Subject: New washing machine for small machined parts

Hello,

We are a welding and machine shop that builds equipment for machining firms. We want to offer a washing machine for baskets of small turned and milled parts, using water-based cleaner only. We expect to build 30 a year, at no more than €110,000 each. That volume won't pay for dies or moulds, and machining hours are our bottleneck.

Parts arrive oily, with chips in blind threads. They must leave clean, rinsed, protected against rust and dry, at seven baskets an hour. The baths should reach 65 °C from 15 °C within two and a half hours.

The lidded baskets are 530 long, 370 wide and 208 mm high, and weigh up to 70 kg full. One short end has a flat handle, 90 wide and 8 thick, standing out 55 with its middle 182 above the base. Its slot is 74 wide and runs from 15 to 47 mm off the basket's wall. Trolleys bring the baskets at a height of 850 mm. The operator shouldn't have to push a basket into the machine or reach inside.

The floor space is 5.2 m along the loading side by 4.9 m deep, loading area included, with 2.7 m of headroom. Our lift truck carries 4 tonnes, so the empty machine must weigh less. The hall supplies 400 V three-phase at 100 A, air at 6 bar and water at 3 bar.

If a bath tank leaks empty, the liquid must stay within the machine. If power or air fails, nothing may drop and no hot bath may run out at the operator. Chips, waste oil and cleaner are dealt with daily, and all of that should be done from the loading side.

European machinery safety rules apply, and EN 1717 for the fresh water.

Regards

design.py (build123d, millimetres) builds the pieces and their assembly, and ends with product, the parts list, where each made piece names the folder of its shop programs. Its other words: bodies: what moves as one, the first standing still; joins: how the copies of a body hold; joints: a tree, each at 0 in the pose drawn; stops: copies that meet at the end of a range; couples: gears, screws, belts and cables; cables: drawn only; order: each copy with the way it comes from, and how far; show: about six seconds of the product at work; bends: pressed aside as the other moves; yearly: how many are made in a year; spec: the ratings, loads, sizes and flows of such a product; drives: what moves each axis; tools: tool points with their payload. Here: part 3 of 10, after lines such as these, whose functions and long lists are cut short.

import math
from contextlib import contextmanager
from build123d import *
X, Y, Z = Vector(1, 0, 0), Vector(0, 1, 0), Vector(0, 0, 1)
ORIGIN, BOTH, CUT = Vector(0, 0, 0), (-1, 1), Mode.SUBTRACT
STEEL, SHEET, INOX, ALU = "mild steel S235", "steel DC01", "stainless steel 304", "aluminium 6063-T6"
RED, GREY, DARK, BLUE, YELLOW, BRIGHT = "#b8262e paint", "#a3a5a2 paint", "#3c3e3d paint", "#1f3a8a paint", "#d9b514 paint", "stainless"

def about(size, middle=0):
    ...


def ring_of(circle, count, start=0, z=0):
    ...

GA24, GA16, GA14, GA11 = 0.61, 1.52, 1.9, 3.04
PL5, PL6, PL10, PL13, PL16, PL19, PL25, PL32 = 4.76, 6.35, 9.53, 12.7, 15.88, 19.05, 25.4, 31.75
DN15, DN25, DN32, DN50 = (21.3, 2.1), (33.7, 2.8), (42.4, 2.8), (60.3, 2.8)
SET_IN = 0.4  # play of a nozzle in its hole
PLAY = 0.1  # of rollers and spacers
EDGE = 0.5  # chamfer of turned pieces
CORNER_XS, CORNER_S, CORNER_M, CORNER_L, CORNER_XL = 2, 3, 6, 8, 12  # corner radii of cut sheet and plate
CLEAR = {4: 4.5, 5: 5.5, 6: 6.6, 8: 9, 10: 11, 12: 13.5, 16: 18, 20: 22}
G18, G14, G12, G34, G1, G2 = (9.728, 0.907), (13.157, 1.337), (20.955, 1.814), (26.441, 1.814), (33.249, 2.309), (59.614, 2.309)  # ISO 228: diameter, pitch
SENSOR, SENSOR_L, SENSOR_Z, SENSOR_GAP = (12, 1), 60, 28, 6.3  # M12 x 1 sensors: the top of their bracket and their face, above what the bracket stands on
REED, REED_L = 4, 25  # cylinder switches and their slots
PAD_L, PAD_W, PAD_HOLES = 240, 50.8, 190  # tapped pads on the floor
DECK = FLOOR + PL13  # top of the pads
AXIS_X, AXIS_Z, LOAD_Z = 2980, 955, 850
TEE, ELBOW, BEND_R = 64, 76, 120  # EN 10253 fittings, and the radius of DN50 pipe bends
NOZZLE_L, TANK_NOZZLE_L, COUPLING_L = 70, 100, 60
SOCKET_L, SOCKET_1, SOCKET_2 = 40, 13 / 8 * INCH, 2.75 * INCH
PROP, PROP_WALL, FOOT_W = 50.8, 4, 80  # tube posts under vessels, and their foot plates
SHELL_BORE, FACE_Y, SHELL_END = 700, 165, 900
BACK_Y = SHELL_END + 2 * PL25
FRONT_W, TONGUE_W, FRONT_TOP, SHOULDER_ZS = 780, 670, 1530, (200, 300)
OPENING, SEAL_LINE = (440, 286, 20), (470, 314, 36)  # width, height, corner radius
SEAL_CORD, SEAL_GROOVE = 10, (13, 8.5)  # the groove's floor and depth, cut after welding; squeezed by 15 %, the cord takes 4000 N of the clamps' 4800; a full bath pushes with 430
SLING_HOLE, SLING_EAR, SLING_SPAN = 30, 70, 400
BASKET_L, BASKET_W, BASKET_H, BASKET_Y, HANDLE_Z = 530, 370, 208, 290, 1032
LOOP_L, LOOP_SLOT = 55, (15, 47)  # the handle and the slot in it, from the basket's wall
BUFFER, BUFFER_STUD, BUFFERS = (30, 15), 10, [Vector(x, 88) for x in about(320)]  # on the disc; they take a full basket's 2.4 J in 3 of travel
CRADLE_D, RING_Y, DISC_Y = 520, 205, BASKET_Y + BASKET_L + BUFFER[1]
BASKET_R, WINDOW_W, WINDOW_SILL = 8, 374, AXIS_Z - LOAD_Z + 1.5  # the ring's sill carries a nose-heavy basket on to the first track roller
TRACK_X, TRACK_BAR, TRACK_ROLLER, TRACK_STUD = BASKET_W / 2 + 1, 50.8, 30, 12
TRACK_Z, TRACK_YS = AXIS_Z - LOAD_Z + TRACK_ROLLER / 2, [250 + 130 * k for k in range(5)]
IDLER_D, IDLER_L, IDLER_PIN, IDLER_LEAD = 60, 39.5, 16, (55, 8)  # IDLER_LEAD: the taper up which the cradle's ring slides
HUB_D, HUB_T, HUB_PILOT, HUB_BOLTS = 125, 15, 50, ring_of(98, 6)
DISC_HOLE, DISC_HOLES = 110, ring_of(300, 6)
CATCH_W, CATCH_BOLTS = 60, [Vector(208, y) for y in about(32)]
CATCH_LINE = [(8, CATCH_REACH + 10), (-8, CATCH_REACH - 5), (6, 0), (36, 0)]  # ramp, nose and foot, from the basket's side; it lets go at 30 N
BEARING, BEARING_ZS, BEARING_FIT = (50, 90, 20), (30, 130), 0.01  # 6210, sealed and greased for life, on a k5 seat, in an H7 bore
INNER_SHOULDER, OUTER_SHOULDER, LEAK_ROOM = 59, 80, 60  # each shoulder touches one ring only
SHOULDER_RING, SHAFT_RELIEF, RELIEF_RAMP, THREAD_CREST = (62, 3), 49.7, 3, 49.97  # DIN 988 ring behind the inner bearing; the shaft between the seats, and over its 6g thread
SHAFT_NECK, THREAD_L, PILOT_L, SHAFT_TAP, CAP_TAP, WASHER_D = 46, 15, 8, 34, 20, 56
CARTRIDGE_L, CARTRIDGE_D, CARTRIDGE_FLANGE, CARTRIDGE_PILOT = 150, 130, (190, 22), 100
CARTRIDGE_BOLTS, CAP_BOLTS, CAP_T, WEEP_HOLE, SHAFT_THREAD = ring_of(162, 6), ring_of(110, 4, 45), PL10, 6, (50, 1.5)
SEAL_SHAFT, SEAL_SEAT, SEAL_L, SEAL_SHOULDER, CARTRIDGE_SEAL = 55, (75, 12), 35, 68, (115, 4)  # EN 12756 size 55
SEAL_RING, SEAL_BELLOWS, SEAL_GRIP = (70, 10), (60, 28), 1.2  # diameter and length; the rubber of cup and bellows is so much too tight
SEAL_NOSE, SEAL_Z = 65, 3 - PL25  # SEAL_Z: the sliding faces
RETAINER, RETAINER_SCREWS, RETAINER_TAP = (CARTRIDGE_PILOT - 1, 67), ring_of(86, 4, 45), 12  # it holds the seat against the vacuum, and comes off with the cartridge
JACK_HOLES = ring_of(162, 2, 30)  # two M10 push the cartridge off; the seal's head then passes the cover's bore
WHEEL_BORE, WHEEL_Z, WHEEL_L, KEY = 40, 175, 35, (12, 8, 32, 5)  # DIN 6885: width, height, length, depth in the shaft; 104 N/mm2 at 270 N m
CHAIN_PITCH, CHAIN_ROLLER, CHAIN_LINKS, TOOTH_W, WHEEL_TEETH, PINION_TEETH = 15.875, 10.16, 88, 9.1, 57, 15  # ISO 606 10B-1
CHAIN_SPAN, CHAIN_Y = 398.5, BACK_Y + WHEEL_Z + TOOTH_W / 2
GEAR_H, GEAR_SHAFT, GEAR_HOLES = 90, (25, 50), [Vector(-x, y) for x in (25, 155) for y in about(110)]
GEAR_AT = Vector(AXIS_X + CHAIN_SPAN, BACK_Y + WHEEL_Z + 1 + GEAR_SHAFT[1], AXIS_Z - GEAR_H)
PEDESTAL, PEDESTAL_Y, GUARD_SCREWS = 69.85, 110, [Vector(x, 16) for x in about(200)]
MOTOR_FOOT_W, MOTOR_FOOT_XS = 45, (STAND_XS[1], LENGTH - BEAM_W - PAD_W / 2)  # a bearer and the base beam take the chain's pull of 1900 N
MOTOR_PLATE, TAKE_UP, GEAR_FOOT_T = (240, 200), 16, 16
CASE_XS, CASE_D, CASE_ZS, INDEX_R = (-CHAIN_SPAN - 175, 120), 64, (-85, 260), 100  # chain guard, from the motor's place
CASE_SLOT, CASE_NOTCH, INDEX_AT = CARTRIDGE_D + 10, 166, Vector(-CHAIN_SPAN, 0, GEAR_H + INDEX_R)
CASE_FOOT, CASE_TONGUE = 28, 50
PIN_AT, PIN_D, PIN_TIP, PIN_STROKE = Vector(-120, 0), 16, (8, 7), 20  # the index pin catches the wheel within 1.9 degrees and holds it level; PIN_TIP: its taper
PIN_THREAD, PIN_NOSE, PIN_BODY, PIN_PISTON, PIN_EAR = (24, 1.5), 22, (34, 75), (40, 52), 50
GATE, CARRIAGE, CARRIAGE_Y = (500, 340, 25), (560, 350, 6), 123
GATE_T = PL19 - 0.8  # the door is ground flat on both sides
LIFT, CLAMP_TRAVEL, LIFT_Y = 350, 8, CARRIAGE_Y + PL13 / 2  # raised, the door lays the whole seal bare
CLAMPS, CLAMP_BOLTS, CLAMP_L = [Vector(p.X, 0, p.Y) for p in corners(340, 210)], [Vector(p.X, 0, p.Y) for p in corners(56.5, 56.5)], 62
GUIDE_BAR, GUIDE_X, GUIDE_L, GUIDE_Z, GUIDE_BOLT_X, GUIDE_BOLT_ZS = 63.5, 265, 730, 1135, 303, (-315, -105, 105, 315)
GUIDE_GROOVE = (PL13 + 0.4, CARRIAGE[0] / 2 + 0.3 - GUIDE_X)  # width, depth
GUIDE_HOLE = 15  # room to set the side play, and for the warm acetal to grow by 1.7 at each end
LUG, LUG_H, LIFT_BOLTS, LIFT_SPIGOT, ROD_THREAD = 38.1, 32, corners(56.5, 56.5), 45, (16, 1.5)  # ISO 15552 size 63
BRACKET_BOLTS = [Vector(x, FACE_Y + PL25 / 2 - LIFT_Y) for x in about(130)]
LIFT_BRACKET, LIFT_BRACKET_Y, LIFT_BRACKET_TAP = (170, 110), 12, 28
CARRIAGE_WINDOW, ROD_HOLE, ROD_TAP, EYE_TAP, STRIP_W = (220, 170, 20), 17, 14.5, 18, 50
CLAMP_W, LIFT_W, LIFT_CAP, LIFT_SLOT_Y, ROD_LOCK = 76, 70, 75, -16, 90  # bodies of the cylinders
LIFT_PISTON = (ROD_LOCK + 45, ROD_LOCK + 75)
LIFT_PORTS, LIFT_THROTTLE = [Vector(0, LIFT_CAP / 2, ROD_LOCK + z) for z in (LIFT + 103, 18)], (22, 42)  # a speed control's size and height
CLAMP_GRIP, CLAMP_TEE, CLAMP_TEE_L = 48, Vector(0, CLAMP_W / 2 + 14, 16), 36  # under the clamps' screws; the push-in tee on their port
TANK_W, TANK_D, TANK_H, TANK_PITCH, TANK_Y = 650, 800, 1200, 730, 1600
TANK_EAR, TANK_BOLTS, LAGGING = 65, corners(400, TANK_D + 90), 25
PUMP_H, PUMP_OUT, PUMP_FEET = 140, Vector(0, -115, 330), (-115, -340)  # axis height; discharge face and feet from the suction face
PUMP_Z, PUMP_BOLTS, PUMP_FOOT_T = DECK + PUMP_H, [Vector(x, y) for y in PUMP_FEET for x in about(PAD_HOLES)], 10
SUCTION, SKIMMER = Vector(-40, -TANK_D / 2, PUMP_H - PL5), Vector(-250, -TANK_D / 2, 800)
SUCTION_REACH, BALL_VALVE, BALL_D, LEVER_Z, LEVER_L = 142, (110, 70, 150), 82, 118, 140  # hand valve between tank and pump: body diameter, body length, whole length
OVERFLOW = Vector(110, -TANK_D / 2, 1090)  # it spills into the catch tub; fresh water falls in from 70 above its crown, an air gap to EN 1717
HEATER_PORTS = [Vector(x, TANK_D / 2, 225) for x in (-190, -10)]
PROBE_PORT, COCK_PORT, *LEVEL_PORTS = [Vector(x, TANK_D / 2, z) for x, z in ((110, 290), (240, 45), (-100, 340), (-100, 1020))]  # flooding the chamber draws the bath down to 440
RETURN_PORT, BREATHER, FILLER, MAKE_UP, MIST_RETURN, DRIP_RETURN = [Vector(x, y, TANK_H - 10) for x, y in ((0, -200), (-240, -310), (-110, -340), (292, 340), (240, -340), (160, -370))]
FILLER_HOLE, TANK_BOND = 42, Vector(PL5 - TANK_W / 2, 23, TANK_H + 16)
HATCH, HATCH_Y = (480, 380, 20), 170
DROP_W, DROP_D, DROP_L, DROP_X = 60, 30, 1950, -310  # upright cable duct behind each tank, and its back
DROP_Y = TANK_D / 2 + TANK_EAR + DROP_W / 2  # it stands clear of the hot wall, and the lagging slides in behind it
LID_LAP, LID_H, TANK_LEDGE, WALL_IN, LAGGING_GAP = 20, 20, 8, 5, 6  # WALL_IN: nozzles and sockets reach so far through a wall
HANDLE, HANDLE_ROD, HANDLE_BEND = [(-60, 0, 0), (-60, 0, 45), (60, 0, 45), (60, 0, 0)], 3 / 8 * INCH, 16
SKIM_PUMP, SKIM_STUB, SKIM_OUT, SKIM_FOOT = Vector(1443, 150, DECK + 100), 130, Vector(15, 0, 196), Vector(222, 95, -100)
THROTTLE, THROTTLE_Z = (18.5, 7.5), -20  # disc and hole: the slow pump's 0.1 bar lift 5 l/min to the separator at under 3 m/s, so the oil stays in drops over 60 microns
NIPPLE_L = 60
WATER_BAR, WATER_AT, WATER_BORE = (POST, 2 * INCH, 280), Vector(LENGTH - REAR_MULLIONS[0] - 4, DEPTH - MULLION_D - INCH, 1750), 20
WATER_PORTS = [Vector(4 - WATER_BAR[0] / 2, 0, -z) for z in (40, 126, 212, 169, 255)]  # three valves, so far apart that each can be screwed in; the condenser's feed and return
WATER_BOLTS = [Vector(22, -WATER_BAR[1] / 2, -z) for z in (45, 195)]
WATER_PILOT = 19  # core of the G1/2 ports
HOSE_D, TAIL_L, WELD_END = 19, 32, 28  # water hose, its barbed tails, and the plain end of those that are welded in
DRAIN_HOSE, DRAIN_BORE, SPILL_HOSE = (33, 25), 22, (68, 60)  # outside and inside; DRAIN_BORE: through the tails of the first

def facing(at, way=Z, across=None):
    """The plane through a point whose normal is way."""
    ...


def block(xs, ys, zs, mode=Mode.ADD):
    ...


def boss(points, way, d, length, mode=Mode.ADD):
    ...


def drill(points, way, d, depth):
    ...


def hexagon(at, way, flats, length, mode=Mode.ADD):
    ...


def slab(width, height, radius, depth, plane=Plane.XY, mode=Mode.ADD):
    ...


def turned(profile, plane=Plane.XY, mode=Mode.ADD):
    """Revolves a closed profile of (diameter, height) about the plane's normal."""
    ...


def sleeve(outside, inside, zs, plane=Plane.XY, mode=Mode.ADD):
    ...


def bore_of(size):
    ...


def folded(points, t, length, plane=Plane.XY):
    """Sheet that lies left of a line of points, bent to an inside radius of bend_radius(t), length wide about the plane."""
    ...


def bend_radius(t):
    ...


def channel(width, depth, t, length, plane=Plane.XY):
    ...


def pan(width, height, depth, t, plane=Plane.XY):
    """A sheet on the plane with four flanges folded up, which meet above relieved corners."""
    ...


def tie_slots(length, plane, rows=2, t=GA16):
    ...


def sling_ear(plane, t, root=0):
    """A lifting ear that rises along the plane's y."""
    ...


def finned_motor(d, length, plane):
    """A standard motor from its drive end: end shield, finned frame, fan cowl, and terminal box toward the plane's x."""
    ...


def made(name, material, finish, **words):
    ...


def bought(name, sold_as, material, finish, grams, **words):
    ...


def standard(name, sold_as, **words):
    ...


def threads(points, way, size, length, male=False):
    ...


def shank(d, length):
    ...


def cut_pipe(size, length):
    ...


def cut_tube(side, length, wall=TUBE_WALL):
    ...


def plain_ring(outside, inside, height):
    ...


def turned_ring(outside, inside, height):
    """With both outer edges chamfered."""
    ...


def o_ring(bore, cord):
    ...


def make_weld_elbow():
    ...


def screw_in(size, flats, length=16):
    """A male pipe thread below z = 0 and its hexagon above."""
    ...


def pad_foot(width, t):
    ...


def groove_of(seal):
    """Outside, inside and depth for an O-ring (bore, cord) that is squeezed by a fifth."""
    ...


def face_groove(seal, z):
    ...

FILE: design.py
@made("Basket catch", "stainless spring steel 301", BRIGHT, flexible=True)
def make_basket_catch():
    """A leaf whose nose springs in before the basket's front edge."""
    with BuildPart() as leaf:
        folded([(BASKET_W / 2 + x, z) for x, z in CATCH_LINE], GA24, CATCH_W, Plane.XZ)
        drill(CATCH_BOLTS, Z, CLEAR[6], GA24)
    return leaf.part


@made("Cradle disc", INOX, BRIGHT)
def make_cradle_disc():
    with BuildPart() as disc:
        sleeve(CRADLE_D, HUB_PILOT, (0, PL13))
        drill(DISC_HOLES, Z, DISC_HOLE, PL13)
        drill(HUB_BOLTS, Z, 10, PL13)  # M10
        drill(BUFFERS, Z, 8, PL13)  # M8
    return disc.part


@bought("Basket buffer", "rubber buffer 30 x 15, 65 Shore A, one stainless stud M8", "rubber FKM", "black rubber", 30, threads=threads([ORIGIN], -Z, 8, BUFFER_STUD, True))
def make_basket_buffer():  # its stud is steel
    d, height = BUFFER
    with BuildPart() as buffer:
        turned([(0, 0), (d, 0), (d, height - 2), (d - 4, height), (0, height)])
        shank(8, BUFFER_STUD)
    return buffer.part


@made("Cradle rail", INOX, BRIGHT)
def make_cradle_rail():
    with BuildPart() as rail:
        block(about(PL13), (0, DISC_Y - RING_Y - PL16), about(TRACK_BAR))
        drill([(-PL13 / 2, y - RING_Y - PL16, 0) for y in TRACK_YS], X, 10, PL13)  # M10
    return rail.part


@bought("Track roller", "stud track roller 30 x 28, PEEK on a stainless M10 stud", "PEEK", "#c9b99a plastic", 55, threads=threads([ORIGIN], -Z, 10, TRACK_STUD, True))
def make_track_roller():
    with BuildPart() as roller:
        turned([(0, -TRACK_STUD), (10, -TRACK_STUD), (10, 0), (18, 0), (18, 1), (TRACK_ROLLER, 1), (TRACK_ROLLER, 28), (TRACK_ROLLER - 2, 29), (0, 29)])
        hexagon(Z * 29, -Z, 6, 6, CUT)
    return roller.part


@made("Support roller", "PEEK", "#c9b99a plastic")
def make_support_roller():
    with BuildPart() as roller:
        turned([(0, 0), (IDLER_D - 2 * EDGE, 0), (IDLER_D, EDGE), (IDLER_D, IDLER_L - IDLER_LEAD[1]), (IDLER_LEAD[0], IDLER_L), (0, IDLER_L)])
        drill([ORIGIN], Z, IDLER_PIN + PLAY, IDLER_L)
        chamfer(roller.edges().filter_by(GeomType.CIRCLE).group_by(SortBy.RADIUS)[0], EDGE)
    return roller.part


@bought("Roller pin", "stainless shoulder screw 16 x 40, short thread M12", INOX, BRIGHT, 110, threads=threads([ORIGIN], -Z, 12, 13, True))
def make_roller_pin():
    with BuildPart() as pin:
        turned([(0, -13), (12, -13), (12, 0), (IDLER_PIN, 0), (IDLER_PIN, 40), (24, 40), (24, 51), (0, 51)])
        hexagon(Z * 51, -Z, 8, 6, CUT)
    return pin.part


@bought("Basket", "wash basket 530 x 370 x 200 with lid and handle", INOX, BRIGHT, 6000, prop=True)
def make_basket():
    with BuildPart() as basket:
        for wall, mode in ((0, Mode.ADD), (3, CUT)):
            slab(BASKET_W - 2 * wall, BASKET_L - 2 * wall, BASKET_R - wall, BASKET_H - 2 * wall, facing((0, BASKET_L / 2, wall)), mode)
        for plane, across, along, depth in ((Plane.XY, 6, 10, BASKET_H), (Plane.XZ, 6, 3, BASKET_L), (Plane.YZ, 10, 3, BASKET_W)):
            with Locations(Plane((0, BASKET_L / 2, BASKET_H / 2), plane.x_dir, plane.z_dir)):
                with GridLocations(50, 50, across, along):
                    Box(44, 44, depth, mode=CUT)
        block(about(90), (-LOOP_L, 0), about(8, HANDLE_Z - LOAD_Z))
        block(about(74), [-y for y in LOOP_SLOT], (0, BASKET_H), CUT)
    return basket.part


def key_shape(depth, plane, mode=Mode.ADD):
    """Its square end lies at the plane's origin."""
    with BuildSketch(plane) as outline:
        SlotOverall(2 * KEY[2], KEY[0], rotation=90)
        Rectangle(KEY[0], KEY[2], align=(Align.CENTER, Align.MIN), mode=CUT)
    extrude(outline.sketch, depth, mode=mode)


HUB_Z, NUT_END, SHAFT_END, SEAT_Z = DISC_Y + PL13 - BACK_Y, CARTRIDGE_L + THREAD_L, WHEEL_Z + WHEEL_L - 1, SEAL_Z + SEAL_SEAT[1]
SEAT_D, SHOULDER_Z, RELIEF_ZS = BEARING[0] + BEARING_FIT, BEARING_ZS[0] - SHOULDER_RING[1], (BEARING_ZS[0] + BEARING[2] + 3, BEARING_ZS[1] - 3)
KEY_SEAT = facing((0, KEY[3] - WHEEL_BORE / 2, SHAFT_END), -Y)
SHAFT_PROFILE = [(0, HUB_Z - PILOT_L), (HUB_PILOT - 2, HUB_Z - PILOT_L), (HUB_PILOT - 0.04, HUB_Z - PILOT_L + 1), (HUB_PILOT - 0.04, HUB_Z),  # pilot in the cradle disc
                 (HUB_D, HUB_Z), (HUB_D, HUB_Z + HUB_T), (SEAL_SHOULDER, HUB_Z + HUB_T),  # flange
                 (SEAL_SHOULDER, SEAL_Z - SEAL_L), (SEAL_SHAFT, SEAL_Z - SEAL_L), (SEAL_SHAFT, SHOULDER_Z - 2), (SEAL_SHAFT - 1, SHOULDER_Z),  # face seal
                 (SEAT_D, SHOULDER_Z), (SEAT_D, CARTRIDGE_L - 1), (THREAD_CREST, CARTRIDGE_L), (THREAD_CREST, NUT_END - 1), (BEARING[0] - 2, NUT_END), (SHAFT_NECK, NUT_END),  # bearings and nut
                 (SHAFT_NECK, WHEEL_Z), (WHEEL_BORE, WHEEL_Z), (WHEEL_BORE, SHAFT_END - 1), (WHEEL_BORE - 2, SHAFT_END), (0, SHAFT_END)]  # chain wheel
RELIEF_LINE = [(SEAT_D, RELIEF_ZS[1]), (SHAFT_RELIEF, RELIEF_ZS[1] - RELIEF_RAMP), (SHAFT_RELIEF, RELIEF_ZS[0] + RELIEF_RAMP), (SEAT_D, RELIEF_ZS[0])]
CARTRIDGE_PROFILE = [(SEAL_SEAT[0], SEAL_Z), (CARTRIDGE_PILOT - 2, SEAL_Z), (CARTRIDGE_PILOT - 0.05, SEAL_Z + 1), (CARTRIDGE_PILOT - 0.05, 0),  # pilot in the cover
                     (CARTRIDGE_FLANGE[0], 0), CARTRIDGE_FLANGE, (CARTRIDGE_D, CARTRIDGE_FLANGE[1]), (CARTRIDGE_D, CARTRIDGE_L),
                     (BEARING[1] + 2, CARTRIDGE_L), (BEARING[1], CARTRIDGE_L - 1), (BEARING[1], BEARING_ZS[0]), (OUTER_SHOULDER, BEARING_ZS[0]),  # bearing seat
                     (OUTER_SHOULDER, SHOULDER_Z - 2), (LEAK_ROOM, SHOULDER_Z - 2), (LEAK_ROOM, SEAT_Z), (SEAL_SEAT[0], SEAT_Z)]  # leak room and seal seat


@made("Cradle shaft", INOX, BRIGHT, threads=threads([Z * CARTRIDGE_L], Z, SHAFT_THREAD, THREAD_L, True))
def make_cradle_shaft():
    with BuildPart() as shaft:
        turned(SHAFT_PROFILE)
        turned([*RELIEF_LINE, *[(SEAL_SHAFT, z) for z in RELIEF_ZS]], mode=CUT)
        key_shape(KEY[1], KEY_SEAT, CUT)
        drill([p + Z * HUB_Z for p in HUB_BOLTS], Z, CLEAR[10], HUB_T)
        drill([Z * SHAFT_END], -Z, 12, SHAFT_TAP)  # M12
    return shaft.part


@bought("Shaft key", "parallel key DIN 6885 AB 12 x 8 x 32", "steel C45", "steel", 23)
def make_shaft_key():
    with BuildPart() as key:
        key_shape(KEY[1], Plane.XY)
    return key.part


@made("Bearing cartridge", INOX, BRIGHT)
def make_bearing_cartridge():
    flange_d, flange_t = CARTRIDGE_FLANGE
    with BuildPart() as housing:
        turned(CARTRIDGE_PROFILE)
        face_groove(CARTRIDGE_SEAL, groove_of(CARTRIDGE_SEAL)[2])
        drill(CARTRIDGE_BOLTS, Z, CLEAR[12], flange_t)
        drill([p + Z * CARTRIDGE_L for p in CAP_BOLTS], -Z, 8, CAP_TAP)  # M8
        drill([p + Z * SEAL_Z for p in RETAINER_SCREWS], Z, 4, RETAINER_TAP)  # M4
        drill(JACK_HOLES, Z, 10, flange_t)  # M10
        drill([Z * flange_t / 2], Y, WEEP_HOLE, flange_d)
    return housing.part


@made("Seat retainer", INOX, BRIGHT)
def make_seat_retainer():
    with BuildPart() as ring:
        sleeve(*RETAINER, (-GA11, 0))
        drill(RETAINER_SCREWS, -Z, CLEAR[4], GA11)
    return ring.part


@standard("Cartridge seal", "ORING 115x4", material="rubber FKM")
def make_cartridge_seal():
    return o_ring(*CARTRIDGE_SEAL)


@made("Bearing cap", INOX, BRIGHT)
def make_bearing_cap():
    with BuildPart() as cap:
        with BuildSketch():
            Circle(CARTRIDGE_D / 2)
            with Locations(PIN_AT / 2):
                SlotCenterToCenter(PIN_AT.length, PIN_EAR)  # ear for the index plunger
            Circle(OUTER_SHOULDER / 2, mode=CUT)
        extrude(amount=CAP_T)
        drill(CAP_BOLTS, Z, CLEAR[8], CAP_T)
        drill([PIN_AT], Z, PIN_THREAD[0], CAP_T)  # M24 x 1.5
    return cap.part


PLUNGER = "index plunger M24x1.5 on an air cylinder 25 x 20, hardened taper-nosed pin 16, with end-position sensor 24 V"

@bought("Index cylinder", PLUNGER, INOX, BRIGHT, 330, threads=threads([ORIGIN], -Z, PIN_THREAD, PIN_NOSE, True))
def make_index_cylinder():
    with BuildPart() as body:
        screw_in(PIN_THREAD, 36, PIN_NOSE)
        boss([ORIGIN], Z, *PIN_BODY)
        turned([(0, -PIN_NOSE), (PIN_D + 0.05, -PIN_NOSE), *[(d, PIN_PISTON[0] - PIN_STROKE) for d in (PIN_D + 0.05, 25)], (25, PIN_PISTON[1]), (0, PIN_PISTON[1])], mode=CUT)
    return body.part


@bought("Index pin", PLUNGER, "steel C45", "steel", 130)
def make_index_pin():
    with BuildPart() as pin:
        turned([(0, -PIN_NOSE), (PIN_TIP[0], -PIN_NOSE), (PIN_D, PIN_TIP[1] - PIN_NOSE), (PIN_D, PIN_PISTON[0]), (24.9, PIN_PISTON[0]), (24.9, PIN_PISTON[1]), (0, PIN_PISTON[1])])
    return pin.part


@bought("Shoulder ring", "hardened support ring DIN 988 S 50 x 62 x 3", "steel C45", "steel", 25)
def make_shoulder_ring():
    return plain_ring(SHOULDER_RING[0], BEARING[0] + PLAY, SHOULDER_RING[1])


@made("Inner spacer", INOX, BRIGHT)
def make_inner_spacer():
    return turned_ring(INNER_SHOULDER, BEARING[0] + PLAY, BEARING_ZS[1] - BEARING_ZS[0] - BEARING[2])


@made("Outer spacer", INOX, BRIGHT)
def make_outer_spacer():
    return turned_ring(BEARING[1] - PLAY, OUTER_SHOULDER + 1, BEARING_ZS[1] - BEARING_ZS[0] - BEARING[2])


@standard("Bearing inner ring", "BEARING 6210")
def make_bearing_inner_ring():
    return plain_ring(62.8, BEARING[0], BEARING[2])


@standard("Bearing outer ring", "BEARING 6210")
def make_bearing_outer_ring():
    return plain_ring(BEARING[1], 62.9, BEARING[2])


@bought("Shaft nut", "self-locking slotted nut GUK, M50 x 1.5", "steel C45", "steel", 160, threads=threads([ORIGIN], Z, SHAFT_THREAD, 14))
def make_shaft_nut():
    with BuildPart() as nut:
        turned([(SHAFT_THREAD[0], 0), (61, 0), (70, 3), (70, 11), (62, 11), (62, 14), (SHAFT_THREAD[0], 14)])
        with PolarLocations(35, 6):
            Box(5, 6, 30, mode=CUT)
    return nut.part


FACE_SEAL, FACE_SEAT = "mechanical face seal EN 12756 size 55, FKM bellows", "stationary seat EN 12756 size 55 in an FKM cup, for a mechanical face seal"


@bought("Face seal cup", FACE_SEAT, "rubber FKM", "black rubber", 18)
def make_face_seal_cup():
    with BuildPart() as cup:
        sleeve(SEAL_SEAT[0] + SEAL_GRIP, SEAL_SHAFT + 7, (0, SEAL_SEAT[1]))
        drill([ORIGIN], Z, *SEAL_RING)
    return cup.part


@bought("Face seal seat", FACE_SEAT, "stainless steel 316", "blackened steel", 100)
def make_face_seal_seat():
    return plain_ring(SEAL_RING[0], SEAL_SHAFT + 2, SEAL_RING[1])


@bought("Face seal head", FACE_SEAL, "stainless steel 316", BRIGHT, 210)
def make_face_seal_head():  # its spring lies inside
    with BuildPart() as head:
        turned([(SEAL_SHAFT + 2, 0), (SEAL_NOSE, 0), (SEAL_NOSE, -5), (74, -5), (74, -SEAL_L), (SEAL_SHAFT + 2, -SEAL_L)])
        drill([-Z * SEAL_L], Z, *SEAL_BELLOWS)
    return head.part


@bought("Face seal bellows", FACE_SEAL, "rubber FKM", "black rubber", 28)
def make_face_seal_bellows():
    with BuildPart() as bellows:
        sleeve(SEAL_BELLOWS[0], SEAL_SHAFT - SEAL_GRIP, (-SEAL_L, SEAL_BELLOWS[1] - SEAL_L))
    return bellows.part


@made("Wheel washer", INOX, BRIGHT)
def make_wheel_washer():
    return plain_ring(WASHER_D, CLEAR[12], PL6)


def pitch_radius(teeth):
    return CHAIN_PITCH / 2 / math.sin(math.pi / teeth)


def chain_pins():
    """The pins' places, clockwise from the top of the wheel."""
    large, small = pitch_radius(WHEEL_TEETH), pitch_radius(PINION_TEETH)
    slope = math.degrees(math.asin((large - small) / CHAIN_SPAN))
    run, wrap = CHAIN_SPAN * math.cos(math.radians(slope)) / CHAIN_PITCH, PINION_TEETH * (0.5 - slope / 180)
    pins = []
    for k in range(CHAIN_LINKS):
        if k < run:
            pins.append(Vector(k * CHAIN_PITCH, large).rotate(Axis.Z, -slope))
        elif k < run + wrap:
            pins.append(X * CHAIN_SPAN + Vector(0, small).rotate(Axis.Z, -slope - (k - run) * 360 / PINION_TEETH))
        elif k < 2 * run + wrap:
            pins.append(X * CHAIN_SPAN + Vector((run + wrap - k) * CHAIN_PITCH, -small).rotate(Axis.Z, slope))
        else:
            pins.append(Vector(0, -large).rotate(Axis.Z, slope - (k - 2 * run - wrap) * 360 / WHEEL_TEETH))
    return pins


def sprocket(teeth, centre, hub, length, bore, key_w, key_depth):
    """Teeth about z = 0 and turned to meet the chain, hub toward +z, keyway toward -y."""
    radius, seat = pitch_radius(teeth), 0.51 * CHAIN_ROLLER
    pin = min((p - centre for p in chain_pins()), key=lambda p: p.length)
    with BuildSketch(Plane.XY.offset(-TOOTH_W / 2)) as rim:
        Circle(radius + 3.5)
        with PolarLocations(radius, teeth, math.degrees(math.atan2(pin.Y, pin.X))):
            Circle(seat, mode=CUT)
            Polygon((-0.5 * seat, -0.86 * seat), (5, -1.72 * seat), (5, 1.72 * seat), (-0.5 * seat, 0.86 * seat), align=None, mode=CUT)
    extrude(rim.sketch, TOOTH_W)
    boss([-Z * TOOTH_W / 2], Z, hub, length)
    drill([-Z * TOOTH_W / 2], Z, bore, length)
    block(about(key_w), (0, -bore / 2 - key_depth), (-TOOTH_W, length), CUT)


@bought("Chain wheel", "sprocket 10B-1, 57 teeth, bore 40, keyway 12, two index holes", "steel C45", "blackened steel", 5400)
def make_chain_wheel():
    with BuildPart() as wheel:
        sprocket(WHEEL_TEETH, ORIGIN, 90, WHEEL_L, WHEEL_BORE, KEY[0], 3.3)
        drill([(0, -INDEX_R, -TOOTH_W)], Z, 25, 2 * TOOTH_W)  # the index sensor finds this hole when the cradle is level
        drill([PIN_AT - Z * TOOTH_W], Z, PIN_D + PLAY, 2 * TOOTH_W)
    return wheel.part


@bought("Chain pinion", "sprocket 10B-1, 15 teeth, bore 25, keyway 8, one set screw", "steel C45", "blackened steel", 600, threads=threads([(12.5, 0, 15)], X, 6, 16))
def make_chain_pinion():
    with BuildPart() as pinion:
        sprocket(PINION_TEETH, X * CHAIN_SPAN, 57, 30, GEAR_SHAFT[0], 8, 3.3)
        drill([Z * 15], X, 6, 30)
    return pinion.part


@standard("Set screw", "ISO4026 M6x12")
def make_set_screw():
    with BuildPart() as screw:
        shank(6, 12)
        hexagon(ORIGIN, -Z, 3, 3.1, CUT)
    return screw.part


@bought("Drive chain", "roller chain 10B-1, simplex, 88 pitches", "steel C45", "grey steel", 1330)
def make_drive_chain():
    with BuildPart() as chain:
        for z in (-6.4, 4.9):
            with BuildSketch(Plane.XY.offset(z)):
                line = Polygon(*chain_pins()[::-1], align=None, mode=Mode.PRIVATE)
                offset(line, 7, kind=Kind.INTERSECTION, mode=Mode.ADD)
                offset(line, -7, kind=Kind.INTERSECTION, mode=CUT)
            extrude(amount=1.5)
        boss([p - Z * 8 for p in chain_pins()], Z, CHAIN_ROLLER, 16)
    return chain.part


GEAR_MOTOR = "helical gear motor 400 V 0.37 kW with spring brake, 45 rpm, shaft 25, height 90"
GEAR_MOTOR_SIZE, GEAR_MOTOR_FACE = (139, 265), facing((-165, 0, GEAR_H - 3), -X, Z)


@bought("Gear motor case", GEAR_MOTOR, "cast iron", BLUE, 15000)
def make_gear_motor_case():
    with BuildPart() as case:
        block((-165, -2), about(88), (0, GEAR_H))
        block((-167, -13), about(145), (0, GEAR_FOOT_T))
        drill(GEAR_HOLES, Z, CLEAR[8], GEAR_FOOT_T)
        turned([(0, 2), (86, 2), (114, 165), (0, 165)], facing(Z * GEAR_H, -X))
        finned_motor(*GEAR_MOTOR_SIZE, GEAR_MOTOR_FACE)
        drill([Z * GEAR_H], -X, GEAR_SHAFT[0] + 0.1, 90)
    return case.part


@bought("Gear motor shaft", GEAR_MOTOR, "steel C45", "steel", 720)
def make_gear_motor_shaft():
    with BuildPart() as shaft:
        boss([(-90, 0, GEAR_H)], X, GEAR_SHAFT[0], 90 + GEAR_SHAFT[1])
        block((7, 47), about(8), (GEAR_H, GEAR_H + 15.5))  # key
    return shaft.part


@made("Motor foot", STEEL, GREY)
def make_motor_foot():
    return pad_foot(MOTOR_FOOT_W, PL19)


@made("Motor beam", STEEL, GREY)
def make_motor_beam():
    return cut_tube(PEDESTAL, MOTOR_FOOT_XS[1] - MOTOR_FOOT_XS[0] + MOTOR_FOOT_W, PROP_WALL)


@made("Motor post", STEEL, GREY)
def make_motor_post():
    return cut_tube(PEDESTAL, GEAR_AT.Z - PL10 - DECK - PL19 - PEDESTAL, PROP_WALL)


@made("Motor plate", STEEL, GREY)
def make_motor_plate():
    with BuildPart() as plate:
        slab(*MOTOR_PLATE, CORNER_M, -PL10, facing(Y * MOTOR_PLATE[1] / 2))
        with BuildSketch():
            with Locations(*[p.rotate(Axis.Z, -90) for p in GEAR_HOLES]):
                SlotCenterToCenter(TAKE_UP, CLEAR[8])  # chain take-up
        extrude(amount=-PL10, mode=CUT)
        drill(GUARD_SCREWS, -Z, CLEAR[6], PL10)
    return plate.part


def guard_half(foot, rim):
    """The rear wall of one half of the chain guard, with its foot on the motor plate, and its rim and both ends folded forward."""
    way, bend, length, middle = 1 if rim > foot else -1, GA16 + bend_radius(GA16), CASE_XS[1] - CASE_XS[0], sum(CASE_XS) / 2
    with BuildPart() as guard:
        folded([(CASE_FOOT, foot + way * GA16), (0, foot + way * GA16), (0, rim), (-CASE_D, rim)][::way], GA16, length - 2 * bend, Plane.YZ.offset(middle))
        channel(length, CASE_D, GA16, abs(rim - foot) - 2 * bend, Plane((middle, 0, (foot + rim) / 2), x_dir=X, z_dir=-Z))
        block(about(CASE_NOTCH), (-GA16, CASE_FOOT), (foot, foot + way * (bend + 1)), CUT)  # clear of the motor's foot
        drill([p + Z * foot for p in GUARD_SCREWS], Z * way, CLEAR[6], GA16)
    return guard.part


def cartridge_slot(width, top, mode):
    block(about(width, -CHAIN_SPAN), (-CASE_D - GA16, -CASE_D), (-1, top), mode)
    drill([(-CHAIN_SPAN, -CASE_D, GEAR_H)], -Y, CASE_SLOT, GA16)


@made("Chain guard", SHEET, DARK)
def make_chain_guard():
    with BuildPart() as guard:
        add(guard_half(0, CASE_ZS[1]))
        slab(2 * GEAR_SHAFT[0], 2 * (GEAR_H + GEAR_SHAFT[0]), CORNER_XL, GA16, facing(ORIGIN, -Y), CUT)  # slot for the motor's shaft
        drill([INDEX_AT], -Y, SENSOR[0] + 0.5, GA16)
    return guard.part


@made("Chain guard front", SHEET, DARK)
def make_chain_guard_front():
    with BuildPart() as front:
        block(CASE_XS, (-CASE_D - GA16, -CASE_D), (0, CASE_ZS[1]))
        cartridge_slot(CASE_SLOT, GEAR_H, CUT)
        drill([(PIN_AT.X - CHAIN_SPAN, -CASE_D, GEAR_H)], -Y, PIN_THREAD[0] + 6, GA16)
    return front.part


@made("Chain pan", SHEET, DARK)
def make_chain_pan():
    return guard_half(-PL10, CASE_ZS[0])


@made("Chain pan front", SHEET, DARK)
def make_chain_pan_front():
    with BuildPart() as front:
        block(CASE_XS, (-CASE_D - GA16, -CASE_D), (CASE_ZS[0], -1))
        cartridge_slot(CASE_SLOT - 1, CASE_TONGUE, Mode.ADD)
    return front.part


# ---------------------------------------------------------------- chamber door

@bought("Door seal", "endless round cord seal 10, 60 Shore A", "rubber FKM", "black rubber", 220)
def make_door_seal():
    with BuildPart() as seal:
        with BuildSketch(mode=Mode.PRIVATE) as line:
            RectangleRounded(*SEAL_LINE)
        with BuildSketch(Plane(line.wire() @ 0, z_dir=line.wire() % 0)):
            Circle(SEAL_CORD / 2)
        sweep(path=line.wire())
    return seal.part


@made("Chamber door", INOX, BRIGHT)
def make_chamber_door():
    with BuildPart() as door:
        slab(*GATE, GATE_T, facing(ORIGIN, Y))
        drill(CLAMPS, Y, 10, ROD_TAP)  # M10
        drill([(0, GATE_T / 2, GATE[1] / 2)], -Z, 8, EYE_TAP)  # M8, for an eye bolt
    return door.part


@made("Door carriage", INOX, BRIGHT)
def make_door_carriage():
    with BuildPart() as carriage:
        slab(*CARRIAGE, PL13, facing(ORIGIN, Y))
        slab(*CARRIAGE_WINDOW, PL13, facing(ORIGIN, Y), CUT)
        drill(CLAMPS, Y, ROD_HOLE, PL13)
        drill([clamp + p for clamp in CLAMPS for p in CLAMP_BOLTS], Y, 6, PL13)  # M6
    return carriage.part


@made("Carriage lug", INOX, BRIGHT)
def make_carriage_lug():
    return turned_ring(LUG, ROD_THREAD[0], LUG_H)  # M16 x 1.5


@made("Door guide", "acetal (POM)", "white plastic")
def make_door_guide():
    with BuildPart() as guide:
        block((0, GUIDE_BAR), (-GUIDE_BAR, 0), about(GUIDE_L))
        block((0, GUIDE_GROOVE[1]), about(GUIDE_GROOVE[0], LIFT_Y - FACE_Y), about(GUIDE_L), CUT)
        drill([(GUIDE_BOLT_X - GUIDE_X, 0, z) for z in GUIDE_BOLT_ZS], -Y, GUIDE_HOLE, GUIDE_BAR)
    return guide.part


@made("Guide strip", INOX, BRIGHT)
def make_guide_strip():
    with BuildPart() as strip:
        slab(STRIP_W, GUIDE_L, CORNER_S, PL13, facing(ORIGIN, -Y))
        drill([Z * z for z in GUIDE_BOLT_ZS], -Y, CLEAR[10], PL13)
    return strip.part


@made("Lift bracket", INOX, BRIGHT)
def make_lift_bracket():
    with BuildPart() as bracket:
        slab(*LIFT_BRACKET, CORNER_M, PL19, facing(Y * LIFT_BRACKET_Y))
        drill([ORIGIN], Z, LIFT_SPIGOT + 0.5, PL19)
        drill(LIFT_BOLTS, Z, CLEAR[8], PL19)
        drill(BRACKET_BOLTS, Z, CLEAR[12], PL19)
    return bracket.part


CLAMP_CYLINDER, LIFT_CYLINDER = "spring-applied clamping air cylinder 63 x 10, 1200 N without air, released at 5 bar, male rod M10, with push-in tee", "ISO air cylinder 63 x 350 with end cushions, spring rod lock and a meter-out flow control in each port, 1870 N at 6 bar"
CLAMP_ROD = FACE_Y - GATE_T - CARRIAGE_Y


@bought("Clamp cylinder", CLAMP_CYLINDER, ALU, "aluminium", 900)
def make_clamp_cylinder():  # its spring lies inside, and keeps a flooded chamber shut when the air fails
    with BuildPart() as body:
        slab(CLAMP_W, CLAMP_W, 6, CLAMP_L)
        drill([(p.X, p.Z) for p in CLAMP_BOLTS], Z, CLEAR[6], CLAMP_L)
        drill([(p.X, p.Z, CLAMP_GRIP) for p in CLAMP_BOLTS], Z, 11, CLAMP_L)
        block((CLAMP_W / 2 - REED, CLAMP_W / 2), about(REED), (0, CLAMP_L), CUT)  # switch slot
        turned([(0, 0), (16.1, 0), (16.1, 16), (63, 16), (63, 38), (0, 38)], mode=CUT)
        boss([CLAMP_TEE], -Y, 10, CLAMP_TEE.Y - CLAMP_W / 2)
        boss([CLAMP_TEE - X * CLAMP_TEE_L / 2], X, 12, CLAMP_TEE_L)
    return body.part


@bought("Clamp rod", CLAMP_CYLINDER, INOX, "chrome", 200, threads=threads([-Z * CLAMP_ROD], -Z, 10, 10, True))
def make_clamp_rod():
    with BuildPart() as rod:
        turned([(0, -CLAMP_ROD - 10), (10, -CLAMP_ROD - 10), (10, -CLAMP_ROD), (16, -CLAMP_ROD), (16, 18), (62.9, 18), (62.9, 38 - CLAMP_TRAVEL), (0, 38 - CLAMP_TRAVEL)])
    return rod.part


def throttle_needle(at, way, size):
    """The setting screw and its lock nut, which stand out from a swivel body of that size."""
    boss([at], way, 0.4 * size, 1.2 * size)
    hexagon(at, way, 0.6 * size, 0.8 * size)


def speed_control(port, side, size, height):
    """In a port that faces +y: air goes in freely and leaves past the needle."""
    hexagon(port, Y, size, height / 4)
    boss([port], Y, size - 1, height)
    throttle_needle(port + Y * 0.55 * height, side, size)
    drill([port], Y, round(size / 3), height)


@bought("Lift cylinder", LIFT_CYLINDER, ALU, "aluminium", 4700, threads=threads(LIFT_BOLTS, Z, 8, 18))
def make_lift_cylinder():
    with BuildPart() as body:
        slab(LIFT_W, LIFT_W, 14, ROD_LOCK + LIFT + 121)
        for z, length in ((0, ROD_LOCK - 2), (ROD_LOCK, 36), (ROD_LOCK + LIFT + 85, 36)):  # rod lock and end caps
            slab(LIFT_CAP, LIFT_CAP, 6, length, Plane.XY.offset(z))
        boss([ORIGIN], -Z, LIFT_SPIGOT, 18)
        drill(LIFT_BOLTS, Z, 8, 18)
        for port in LIFT_PORTS:  # set to 150 mm/s: 190 l/min of free air
            speed_control(port, -X, *LIFT_THROTTLE)
        block((LIFT_W / 2 - REED, LIFT_W / 2), about(REED, LIFT_SLOT_Y), (ROD_LOCK + 36, ROD_LOCK + LIFT + 85), CUT)  # switch slot
        turned([(0, -18), (20.1, -18), (20.1, LIFT_PISTON[0]), (63, LIFT_PISTON[0]), (63, LIFT_PISTON[1] + LIFT), (0, LIFT_PISTON[1] + LIFT)], mode=CUT)
    return body.part


@bought("Lift rod", LIFT_CYLINDER, INOX, "chrome", 1500, threads=threads([-Z * (LIFT + 37.05)], -Z, ROD_THREAD, 30, True))
def make_lift_rod():
    shoulder = AXIS_Z + CARRIAGE[1] / 2 + LUG_H - FRONT_TOP - PL19
    with BuildPart() as rod:
        turned([(0, shoulder - 30), (16, shoulder - 30), (16, shoulder), (20, shoulder), (20, LIFT_PISTON[0]), (62.9, LIFT_PISTON[0]), (62.9, LIFT_PISTON[1]), (0, LIFT_PISTON[1])])
    return rod.part


# ---------------------------------------------------------------- flood tanks

FRONT_HOLES, SKIMMER_HOLE = [([SUCTION], DN50[0]), ([OVERFLOW], bore_of(DN50))], [([SKIMMER], SOCKET_1)]
REAR_HOLES = [(HEATER_PORTS, SOCKET_2), ([PROBE_PORT, COCK_PORT, *LEVEL_PORTS], SOCKET_1)]


@made("Tank sleeper", STEEL, DARK)
def make_tank_sleeper():
    with BuildPart() as bar:
        slab(PAD_W, TANK_D + 2 * TANK_EAR, CORNER_S, PL13)
        drill([Y * p.Y for p in TANK_BOLTS[:2]], Z, 10, PL13)  # M10
    return bar.part


@made("Tank bottom", INOX, BRIGHT)
def make_tank_bottom():
    with BuildPart() as plate:
        slab(TANK_W + 2 * TANK_LEDGE, TANK_D + 2 * TANK_EAR, CORNER_L, -PL5)
        slab(DROP_D + 2 * TANK_LEDGE, DROP_W + 2 * TANK_LEDGE, CORNER_M, -PL5, facing((DROP_X + DROP_D / 2, DROP_Y)))  # foot of the cable duct
        drill(TANK_BOLTS, -Z, CLEAR[10], PL5)
    return plate.part


def tank_wall(side, holes):
    """An angle: the front and left wall (side -1), or the rear and right wall."""
    with BuildPart() as wall:
        folded([(side * x, side * y) for x, y in ((TANK_W / 2, -TANK_D / 2), (TANK_W / 2, TANK_D / 2), (PL5 - TANK_W / 2, TANK_D / 2))], PL5, TANK_H, Plane.XY.offset(TANK_H / 2))
        for points, d in holes:
            drill(points, -Y * side, d + SET_IN, PL5)
        sling_ear(facing((side * (TANK_W - PL5) / 2 - PL5 / 2, 0, TANK_H), X), PL5)
        if side < 0:
            drill([TANK_BOND], -X, 6, PL5)  # M6, earth
    return wall.part


@made("Tank front wall", INOX, BRIGHT)
def make_tank_front_wall():
    """Each tank has the skimmer's socket; it is plugged on all but the wash tank."""
    return tank_wall(-1, FRONT_HOLES + SKIMMER_HOLE)


@made("Tank rear wall", INOX, BRIGHT)
def make_tank_rear_wall():
    return tank_wall(1, REAR_HOLES)


@made("Tank top", INOX, BRIGHT)
def make_tank_top():
    with BuildPart() as top:
        slab(TANK_W, TANK_D, CORNER_XL, GA11)
        block((DROP_X, DROP_X + DROP_D), (TANK_D / 2, DROP_Y - DROP_W / 2), (0, GA11))  # stay of the cable duct
        slab(*HATCH, GA11, facing(Y * HATCH_Y), CUT)
        for x in about(TANK_W):
            slab(2 * PL5 + SET_IN, SLING_EAR + SET_IN, 0, GA11, facing(X * x), CUT)
        for p, size in ((RETURN_PORT, DN50), (BREATHER, DN50), (MAKE_UP, DN15)):
            drill([(p.X, p.Y, 0)], Z, size[0] + SET_IN, GA11)
    return top.part


@made("Wash tank top", INOX, BRIGHT)
def make_wash_tank_top():
    with BuildPart() as top:
        add(make_tank_top())
        drill([(FILLER.X, FILLER.Y, 0)], Z, FILLER_HOLE, GA11)  # return from the oil separator
        drill([(p.X, p.Y, 0) for p in (MIST_RETURN, DRIP_RETURN)], Z, DN15[0] + SET_IN, GA11)  # condensate
    return top.part


@made("Tank cable duct", INOX, BRIGHT)
def make_tank_cable_duct():
    with BuildPart() as duct:
        channel(DROP_W, DROP_D, GA14, DROP_L, Plane.YZ.offset(DROP_L / 2))
        tie_slots(DROP_L, facing(X * DROP_L / 2), rows=1, t=GA14)
    return duct.part


@made("Tank lid", INOX, BRIGHT)
def make_tank_lid():
    with BuildPart() as lid:
        pan(HATCH[0] + 2 * LID_LAP, HATCH[1] + 2 * LID_LAP, LID_H, GA16, facing(Z * LID_H, -Z))
    return lid.part


@made("Lid handle", INOX, BRIGHT)
def make_lid_handle():
    with BuildPart() as handle:
        with BuildLine():
            FilletPolyline(*HANDLE, radius=HANDLE_BEND)
        with BuildSketch(facing(HANDLE[0])):
            Circle(HANDLE_ROD / 2)
        sweep()
    return handle.part


@made("Tank nozzle", INOX, BRIGHT)
def make_tank_nozzle():
    return cut_pipe(DN50, TANK_NOZZLE_L)


@made("Heater socket", INOX, BRIGHT)
def make_heater_socket():
    return turned_ring(SOCKET_2, G2[0], SOCKET_L)  # G2 port


def lagging(width, holes=()):
    with BuildPart() as mat:
        block(about(width), (0, LAGGING), (TANK_LEDGE, TANK_H))
        for points, d in holes:
            drill([(p.X, 0, p.Z) for p in points], Y, d + 2 * LAGGING_GAP, LAGGING)
    return mat.part


@made("Front lagging", "foam", "black rubber")
def make_front_lagging():
    with BuildPart() as mat:
        add(lagging(TANK_W, SKIMMER_HOLE))
        for port, width, low, high in ((SUCTION, BALL_VALVE[0], -BALL_VALVE[0] / 2, LEVER_Z + 6), (OVERFLOW, DN50[0], -ELBOW - TAIL_L - LAGGING / 2, DN50[0] / 2)):
            slab(width + 2 * LAGGING_GAP, high - low + 2 * LAGGING_GAP, LAGGING, LAGGING, facing((port.X, 0, port.Z + (low + high) / 2), Y), CUT)
    return mat.part


@made("Rear lagging", "foam", "black rubber")
def make_rear_lagging():
    return lagging(TANK_W, REAR_HOLES)


@made("Side lagging", "foam", "black rubber")
def make_side_lagging():
    return lagging(TANK_D + 2 * LAGGING)


@bought("Bath heater", "screw-in immersion heater G2, 400 V 9200 W, with thermostat and thermal cut-out", "stainless steel 316", BRIGHT, 3800, threads=threads([ORIGIN], -Z, G2, 22, True))
def make_bath_heater():
    with BuildPart() as heater:
        screw_in(G2, 75, 22)
        turned([(0, 12), (50, 12), (50, 30), (95, 30), (95, 100), (0, 100)])
        boss(ring_of(38, 6, 0, -22), -Z, 8.5, 630)
        boss([-Z * 652], -Z, 48, 8)
    return heater.part


@bought("Temperature probe", "Pt100 probe in a G1 thermowell, 24 V", "stainless steel 316", BRIGHT, 450, threads=threads([ORIGIN], -Z, G1, 16, True))
def make_temperature_probe():
    with BuildPart() as probe:
        screw_in(G1, 41)
        turned([(0, -180), (9, -180), (9, 12), (14, 12), (14, 40), (48, 40), (48, 85), (0, 85)])
    return probe.part


@bought("Level switch", "side float switch G1, 24 V", "stainless steel 316", BRIGHT, 380, threads=threads([ORIGIN], -Z, G1, 16, True))
def make_level_switch():
    with BuildPart() as switch:
        screw_in(G1, 41)
        turned([(0, -130), (24, -130), (24, -70), (8, -70), (8, 12), (32, 12), (32, 60), (0, 60)])
    return switch.part


@bought("Socket plug", "screw plug G1 with seal", "stainless steel 316", BRIGHT, 200, threads=threads([ORIGIN], -Z, G1, 16, True))
def make_socket_plug():
    with BuildPart() as plug:
        screw_in(G1, 41)
    return plug.part


@bought("Pipe nipple", "pipe nipple G1 to 33.7", "stainless steel 316", BRIGHT, 190, threads=threads([ORIGIN], -Z, G1, 16, True))
def make_pipe_nipple():
    with BuildPart() as nipple:
        screw_in(G1, 41)
        boss([ORIGIN], Z, DN25[0], NIPPLE_L)
        drill([-Z * 16], Z, 26, NIPPLE_L + 16)
    return nipple.part


@bought("Floating skimmer", "floating weir skimmer 120 on an FKM bellows, travel 80, with 3 mm chip screen and G1 union elbow", "stainless steel 316", BRIGHT, 900, threads=threads([ORIGIN], -Z, G1, 16, True))
def make_floating_skimmer():  # its rim rides 3 under the surface of the bath
    reach, rim = 110, LEVEL_PORTS[1].Z - SKIMMER.Z - 3
    with BuildPart() as skimmer:
        screw_in(G1, 41)
        hexagon(Z * 18, Z, 46, 18)  # union nut
        boss([ORIGIN], Z, DN25[0], reach)
        turned([(0, -22), (42, -22), *[(56 if k % 2 else 42, 30 + 10 * k) for k in range(13)], (120, rim - 55), (120, rim), (0, rim)], facing(Z * reach, -Y))
        turned([(0, -18), (36, -18), (36, rim - 45), (110, rim), (0, rim)], facing(Z * reach, -Y), CUT)
        drill([-Z * 16], Z, 26, reach + 16)
        with BuildSketch(facing(Z * reach, -Y).offset(rim - 20)):  # chip screen in the funnel
            Circle(42)
            with GridLocations(4, 26, 13, 2):
                Rectangle(3, 24, mode=CUT)
        extrude(amount=1)
    return skimmer.part


@bought("Overflow elbow", "weld-on elbow 90 degrees DN50 with 60 mm hose tail", INOX, BRIGHT, 560)
def make_overflow_elbow():
    with BuildPart() as elbow:
        add(make_weld_elbow())
        turned([(bore_of(DN50), 0), *barbs(SPILL_HOSE[1], 0), (bore_of(DN50), TAIL_L)], facing((ELBOW, 0, ELBOW), X))
    return elbow.part


# ---------------------------------------------------------------- fresh water

@made("Water manifold", INOX, BRIGHT, threads=threads([ORIGIN], -Z, G34, 17))
def make_water_manifold():
    """One inlet feeds three make-up valves and the condenser; the lowest port only leads the cooling water back to the hall."""
    with BuildPart() as manifold:
        block((WATER_PORTS[0].X, WATER_PORTS[0].X + WATER_BAR[0]), about(WATER_BAR[1]), (-WATER_BAR[2], 0))
        drill([ORIGIN], -Z, WATER_BORE, 12 - WATER_PORTS[2].Z)
        drill([ORIGIN], -Z, G34[0], 20)  # G3/4 port
        drill(WATER_PORTS[:4], X, G12[0], 15)  # G1/2
        drill(WATER_PORTS[:4], X, WATER_PILOT, -WATER_PORTS[0].X)
        drill(WATER_PORTS[4:], X, G12[0], WATER_BAR[0])  # G1/2 port
        drill(WATER_BOLTS, Y, CLEAR[6], WATER_BAR[1])
    return manifold.part


def barbs(bore, start):
    return [(bore, start), *[(d, start + 8 * k) for k in (1, 2, 3) for d in (bore, bore + 1.5)], (bore - 0.5, start + TAIL_L)]


def hose_tail(start, plane=Plane.XY, bore=13):
    """Three barbs from that height on for a push-lock hose, which needs no clip, and the bore that leads to them."""
    turned([(0, start), *barbs(bore, start), (0, start + TAIL_L)], plane)
    drill([plane.offset(-11).origin], plane.z_dir, bore - 3, start + TAIL_L + 11)


@bought("Make-up stub", "weld-on hose tail 21.3 for 13 mm hose", INOX, BRIGHT, 80)
def make_make_up_stub():
    with BuildPart() as stub:
        boss([ORIGIN], Z, DN15[0], WELD_END)
        hose_tail(WELD_END)
    return stub.part


@bought("Hose tail", "hose tail G1/2 for 13 mm hose", "stainless steel 316", BRIGHT, 70, threads=threads([ORIGIN], -Z, G12, 11, True))
def make_hose_tail():
    with BuildPart() as tail:
        screw_in(G12, 27, 11)
        hose_tail(12)
    return tail.part


@bought("Make-up valve", "solenoid water valve 2/2 G1/2 with hose tail, closed at rest, 24 V 8 W", "brass CW617N", "brass", 380, threads=threads([ORIGIN], -Z, G12, 11, True))
def make_make_up_valve():
    with BuildPart() as valve:
        screw_in(G12, 27, 11)
        slab(30, 30, 5, 44, Plane.XY.offset(12))
        boss([Z * 34], -X, 34, 60)  # coil
        hose_tail(56)
    return valve.part

# ---------------------------------------------------------------- pumps

def impeller(d, eye, plane):
    """A closed impeller with six curved blades; its back lies on the plane and its eye looks along the normal."""
    turned([(0, 0), (d, 0), (d, 2), (0, 2)], plane)
    turned([(eye, 12), (d, 12), (d, 14), (eye + 4, 14), (eye + 4, 24), (eye, 24)], plane)
    with BuildSketch(mode=Mode.PRIVATE) as blade:
        with BuildLine():
            root, tip = Vector(0.55 * eye, 0), Vector(0.48 * d, 0).rotate(Axis.Z, 65)
            SagittaArc(root, tip, -0.05 * d)
            SagittaArc(root + X * 2, tip + X * 2, -0.05 * d)
            Line(root, root + X * 2)
            Line(tip, tip + X * 2)
        make_face()
    with BuildSketch(plane.offset(2)) as blades:
        with PolarLocations(0, 6):
            add(blade.sketch)
    extrude(blades.sketch, 10, dir=plane.z_dir)


PUMP, SMALL_PUMP = "close-coupled stainless centrifugal pump DN50, plain ends 60.3, with motor 400 V 3 kW, 2900 rpm", "stainless centrifugal pump DN25 with eight-pole motor 400 V 0.12 kW, 690 rpm"
DRAIN_PUMP, DRAIN_MOTOR = "close-coupled stainless centrifugal pump DN50, plain ends 60.3, with motor 400 V 1.5 kW, 2900 rpm", (176, 265)
PUMP_AXIS = facing(Z * PUMP_H, -Y, Z)
PUMP_MOTOR, PUMP_MOTOR_FACE, SKIM_MOTOR, SKIM_MOTOR_FACE = (196, 310), PUMP_AXIS.offset(200), (139, 215), facing(X * 115, X, Y)


def pump_case(motor):
    with BuildPart() as case:
        turned([(0, 0), (DN50[0], 0), (DN50[0], 76), (200, 76), (224, 82), (224, 148), (200, 154), (130, 154), (130, 200), (0, 200)], PUMP_AXIS)
        boss([PUMP_OUT], -Z, DN50[0], 90)
        finned_motor(*motor, PUMP_MOTOR_FACE)
        for y in PUMP_FEET:
            block(about(230), about(50, y), (0, PUMP_FOOT_T))
            block(about(90), about(40, y), (PUMP_FOOT_T, 68))
        drill(PUMP_BOLTS, Z, CLEAR[10], PUMP_FOOT_T)
        turned([(0, 0), (bore_of(DN50), 0), (bore_of(DN50), 98), (90, 98), (90, 85), (212, 85), (212, 145), (24.1, 145), (24.1, 300), (0, 300)], PUMP_AXIS, CUT)
        drill([PUMP_OUT], -Z, bore_of(DN50), 100)
    return case.part


def pump_rotor(d):
    with BuildPart() as rotor:
        impeller(d, 54, facing((0, -122.4, PUMP_H), Y))
        boss([(0, -122.4, PUMP_H)], -Y, 24, 177.6)
    return rotor.part


@bought("Pump case", PUMP, INOX, BLUE, 40500)
def make_pump_case():
    return pump_case(PUMP_MOTOR)


@bought("Pump rotor", PUMP, INOX, BRIGHT, 1500)
def make_pump_rotor():  # 18 m3/h at 3 bar through the ten jets
    return pump_rotor(165)


@bought("Drain pump case", DRAIN_PUMP, INOX, BLUE, 29000)
def make_drain_pump_case():
    return pump_case(DRAIN_MOTOR)


@bought("Drain pump rotor", DRAIN_PUMP, INOX, BRIGHT, 1100)
def make_drain_pump_rotor():  # it matches the jets' 18 m3/h at about 1600 rpm, and empties the chamber with up to 35 at 2900
    return pump_rotor(115)


@bought("Skimming pump casing", SMALL_PUMP, INOX, BRIGHT, 2400, threads=threads([SKIM_OUT + Z * THROTTLE_Z], -Z, G12, 14, True))
def make_skimming_pump_casing():
    with BuildPart() as casing:
        turned([(0, -SKIM_STUB), (DN25[0], -SKIM_STUB), (DN25[0], -30), (46, -30), (46, -8), (128, -6), (150, 0), (158, 12), (158, 50), (200, 50), (206, 54), (206, 66), (0, 66)], Plane.YZ)
        turned([(0, 60), (36, 60), (36, 100), (G12[0], 100), (G12[0], SKIM_OUT.Z + THROTTLE_Z), (0, SKIM_OUT.Z + THROTTLE_Z)], facing(X * SKIM_OUT.X))
        hexagon((SKIM_OUT.X, 0, 135), Z, 30, 16)
        boss([(50, p.X, p.Y) for p in ring_of(184, 8, 22.5)], -X, 10, 6)  # casing screws
        turned([(0, -SKIM_STUB), (27, -SKIM_STUB), (27, 5), (140, 5), (148, 14), (148, 52), (14.1, 52), (14.1, 66), (0, 66)], Plane.YZ, CUT)
        drill([SKIM_OUT], -Z, 15, 140)
    return casing.part


@bought("Skimming pump motor", SMALL_PUMP, ALU, BLUE, 8000)
def make_skimming_pump_motor():
    with BuildPart() as motor:
        turned([(0, 66), (190, 66), (190, 74), (110, 76), (110, 115), (0, 115)], Plane.YZ)
        finned_motor(*SKIM_MOTOR, SKIM_MOTOR_FACE)
        block(about(PAD_L, SKIM_FOOT.X), (-45, SKIM_FOOT.Y + 22), (SKIM_FOOT.Z, SKIM_FOOT.Z + 10))
        block((140, 250), about(70), (SKIM_FOOT.Z, -45))
        drill([SKIM_FOOT + X * x for x in about(PAD_HOLES)], Z, CLEAR[10], 10)
        drill([X * 66], X, 14.1, 134)
    return motor.part


@bought("Skimming pump rotor", SMALL_PUMP, INOX, BRIGHT, 700)
def make_skimming_pump_rotor():
    with BuildPart() as rotor:
        impeller(125, 28, facing(X * 29.4, -X))
        boss([X * 29.4], X, 14, 170.6)
    return rotor.part
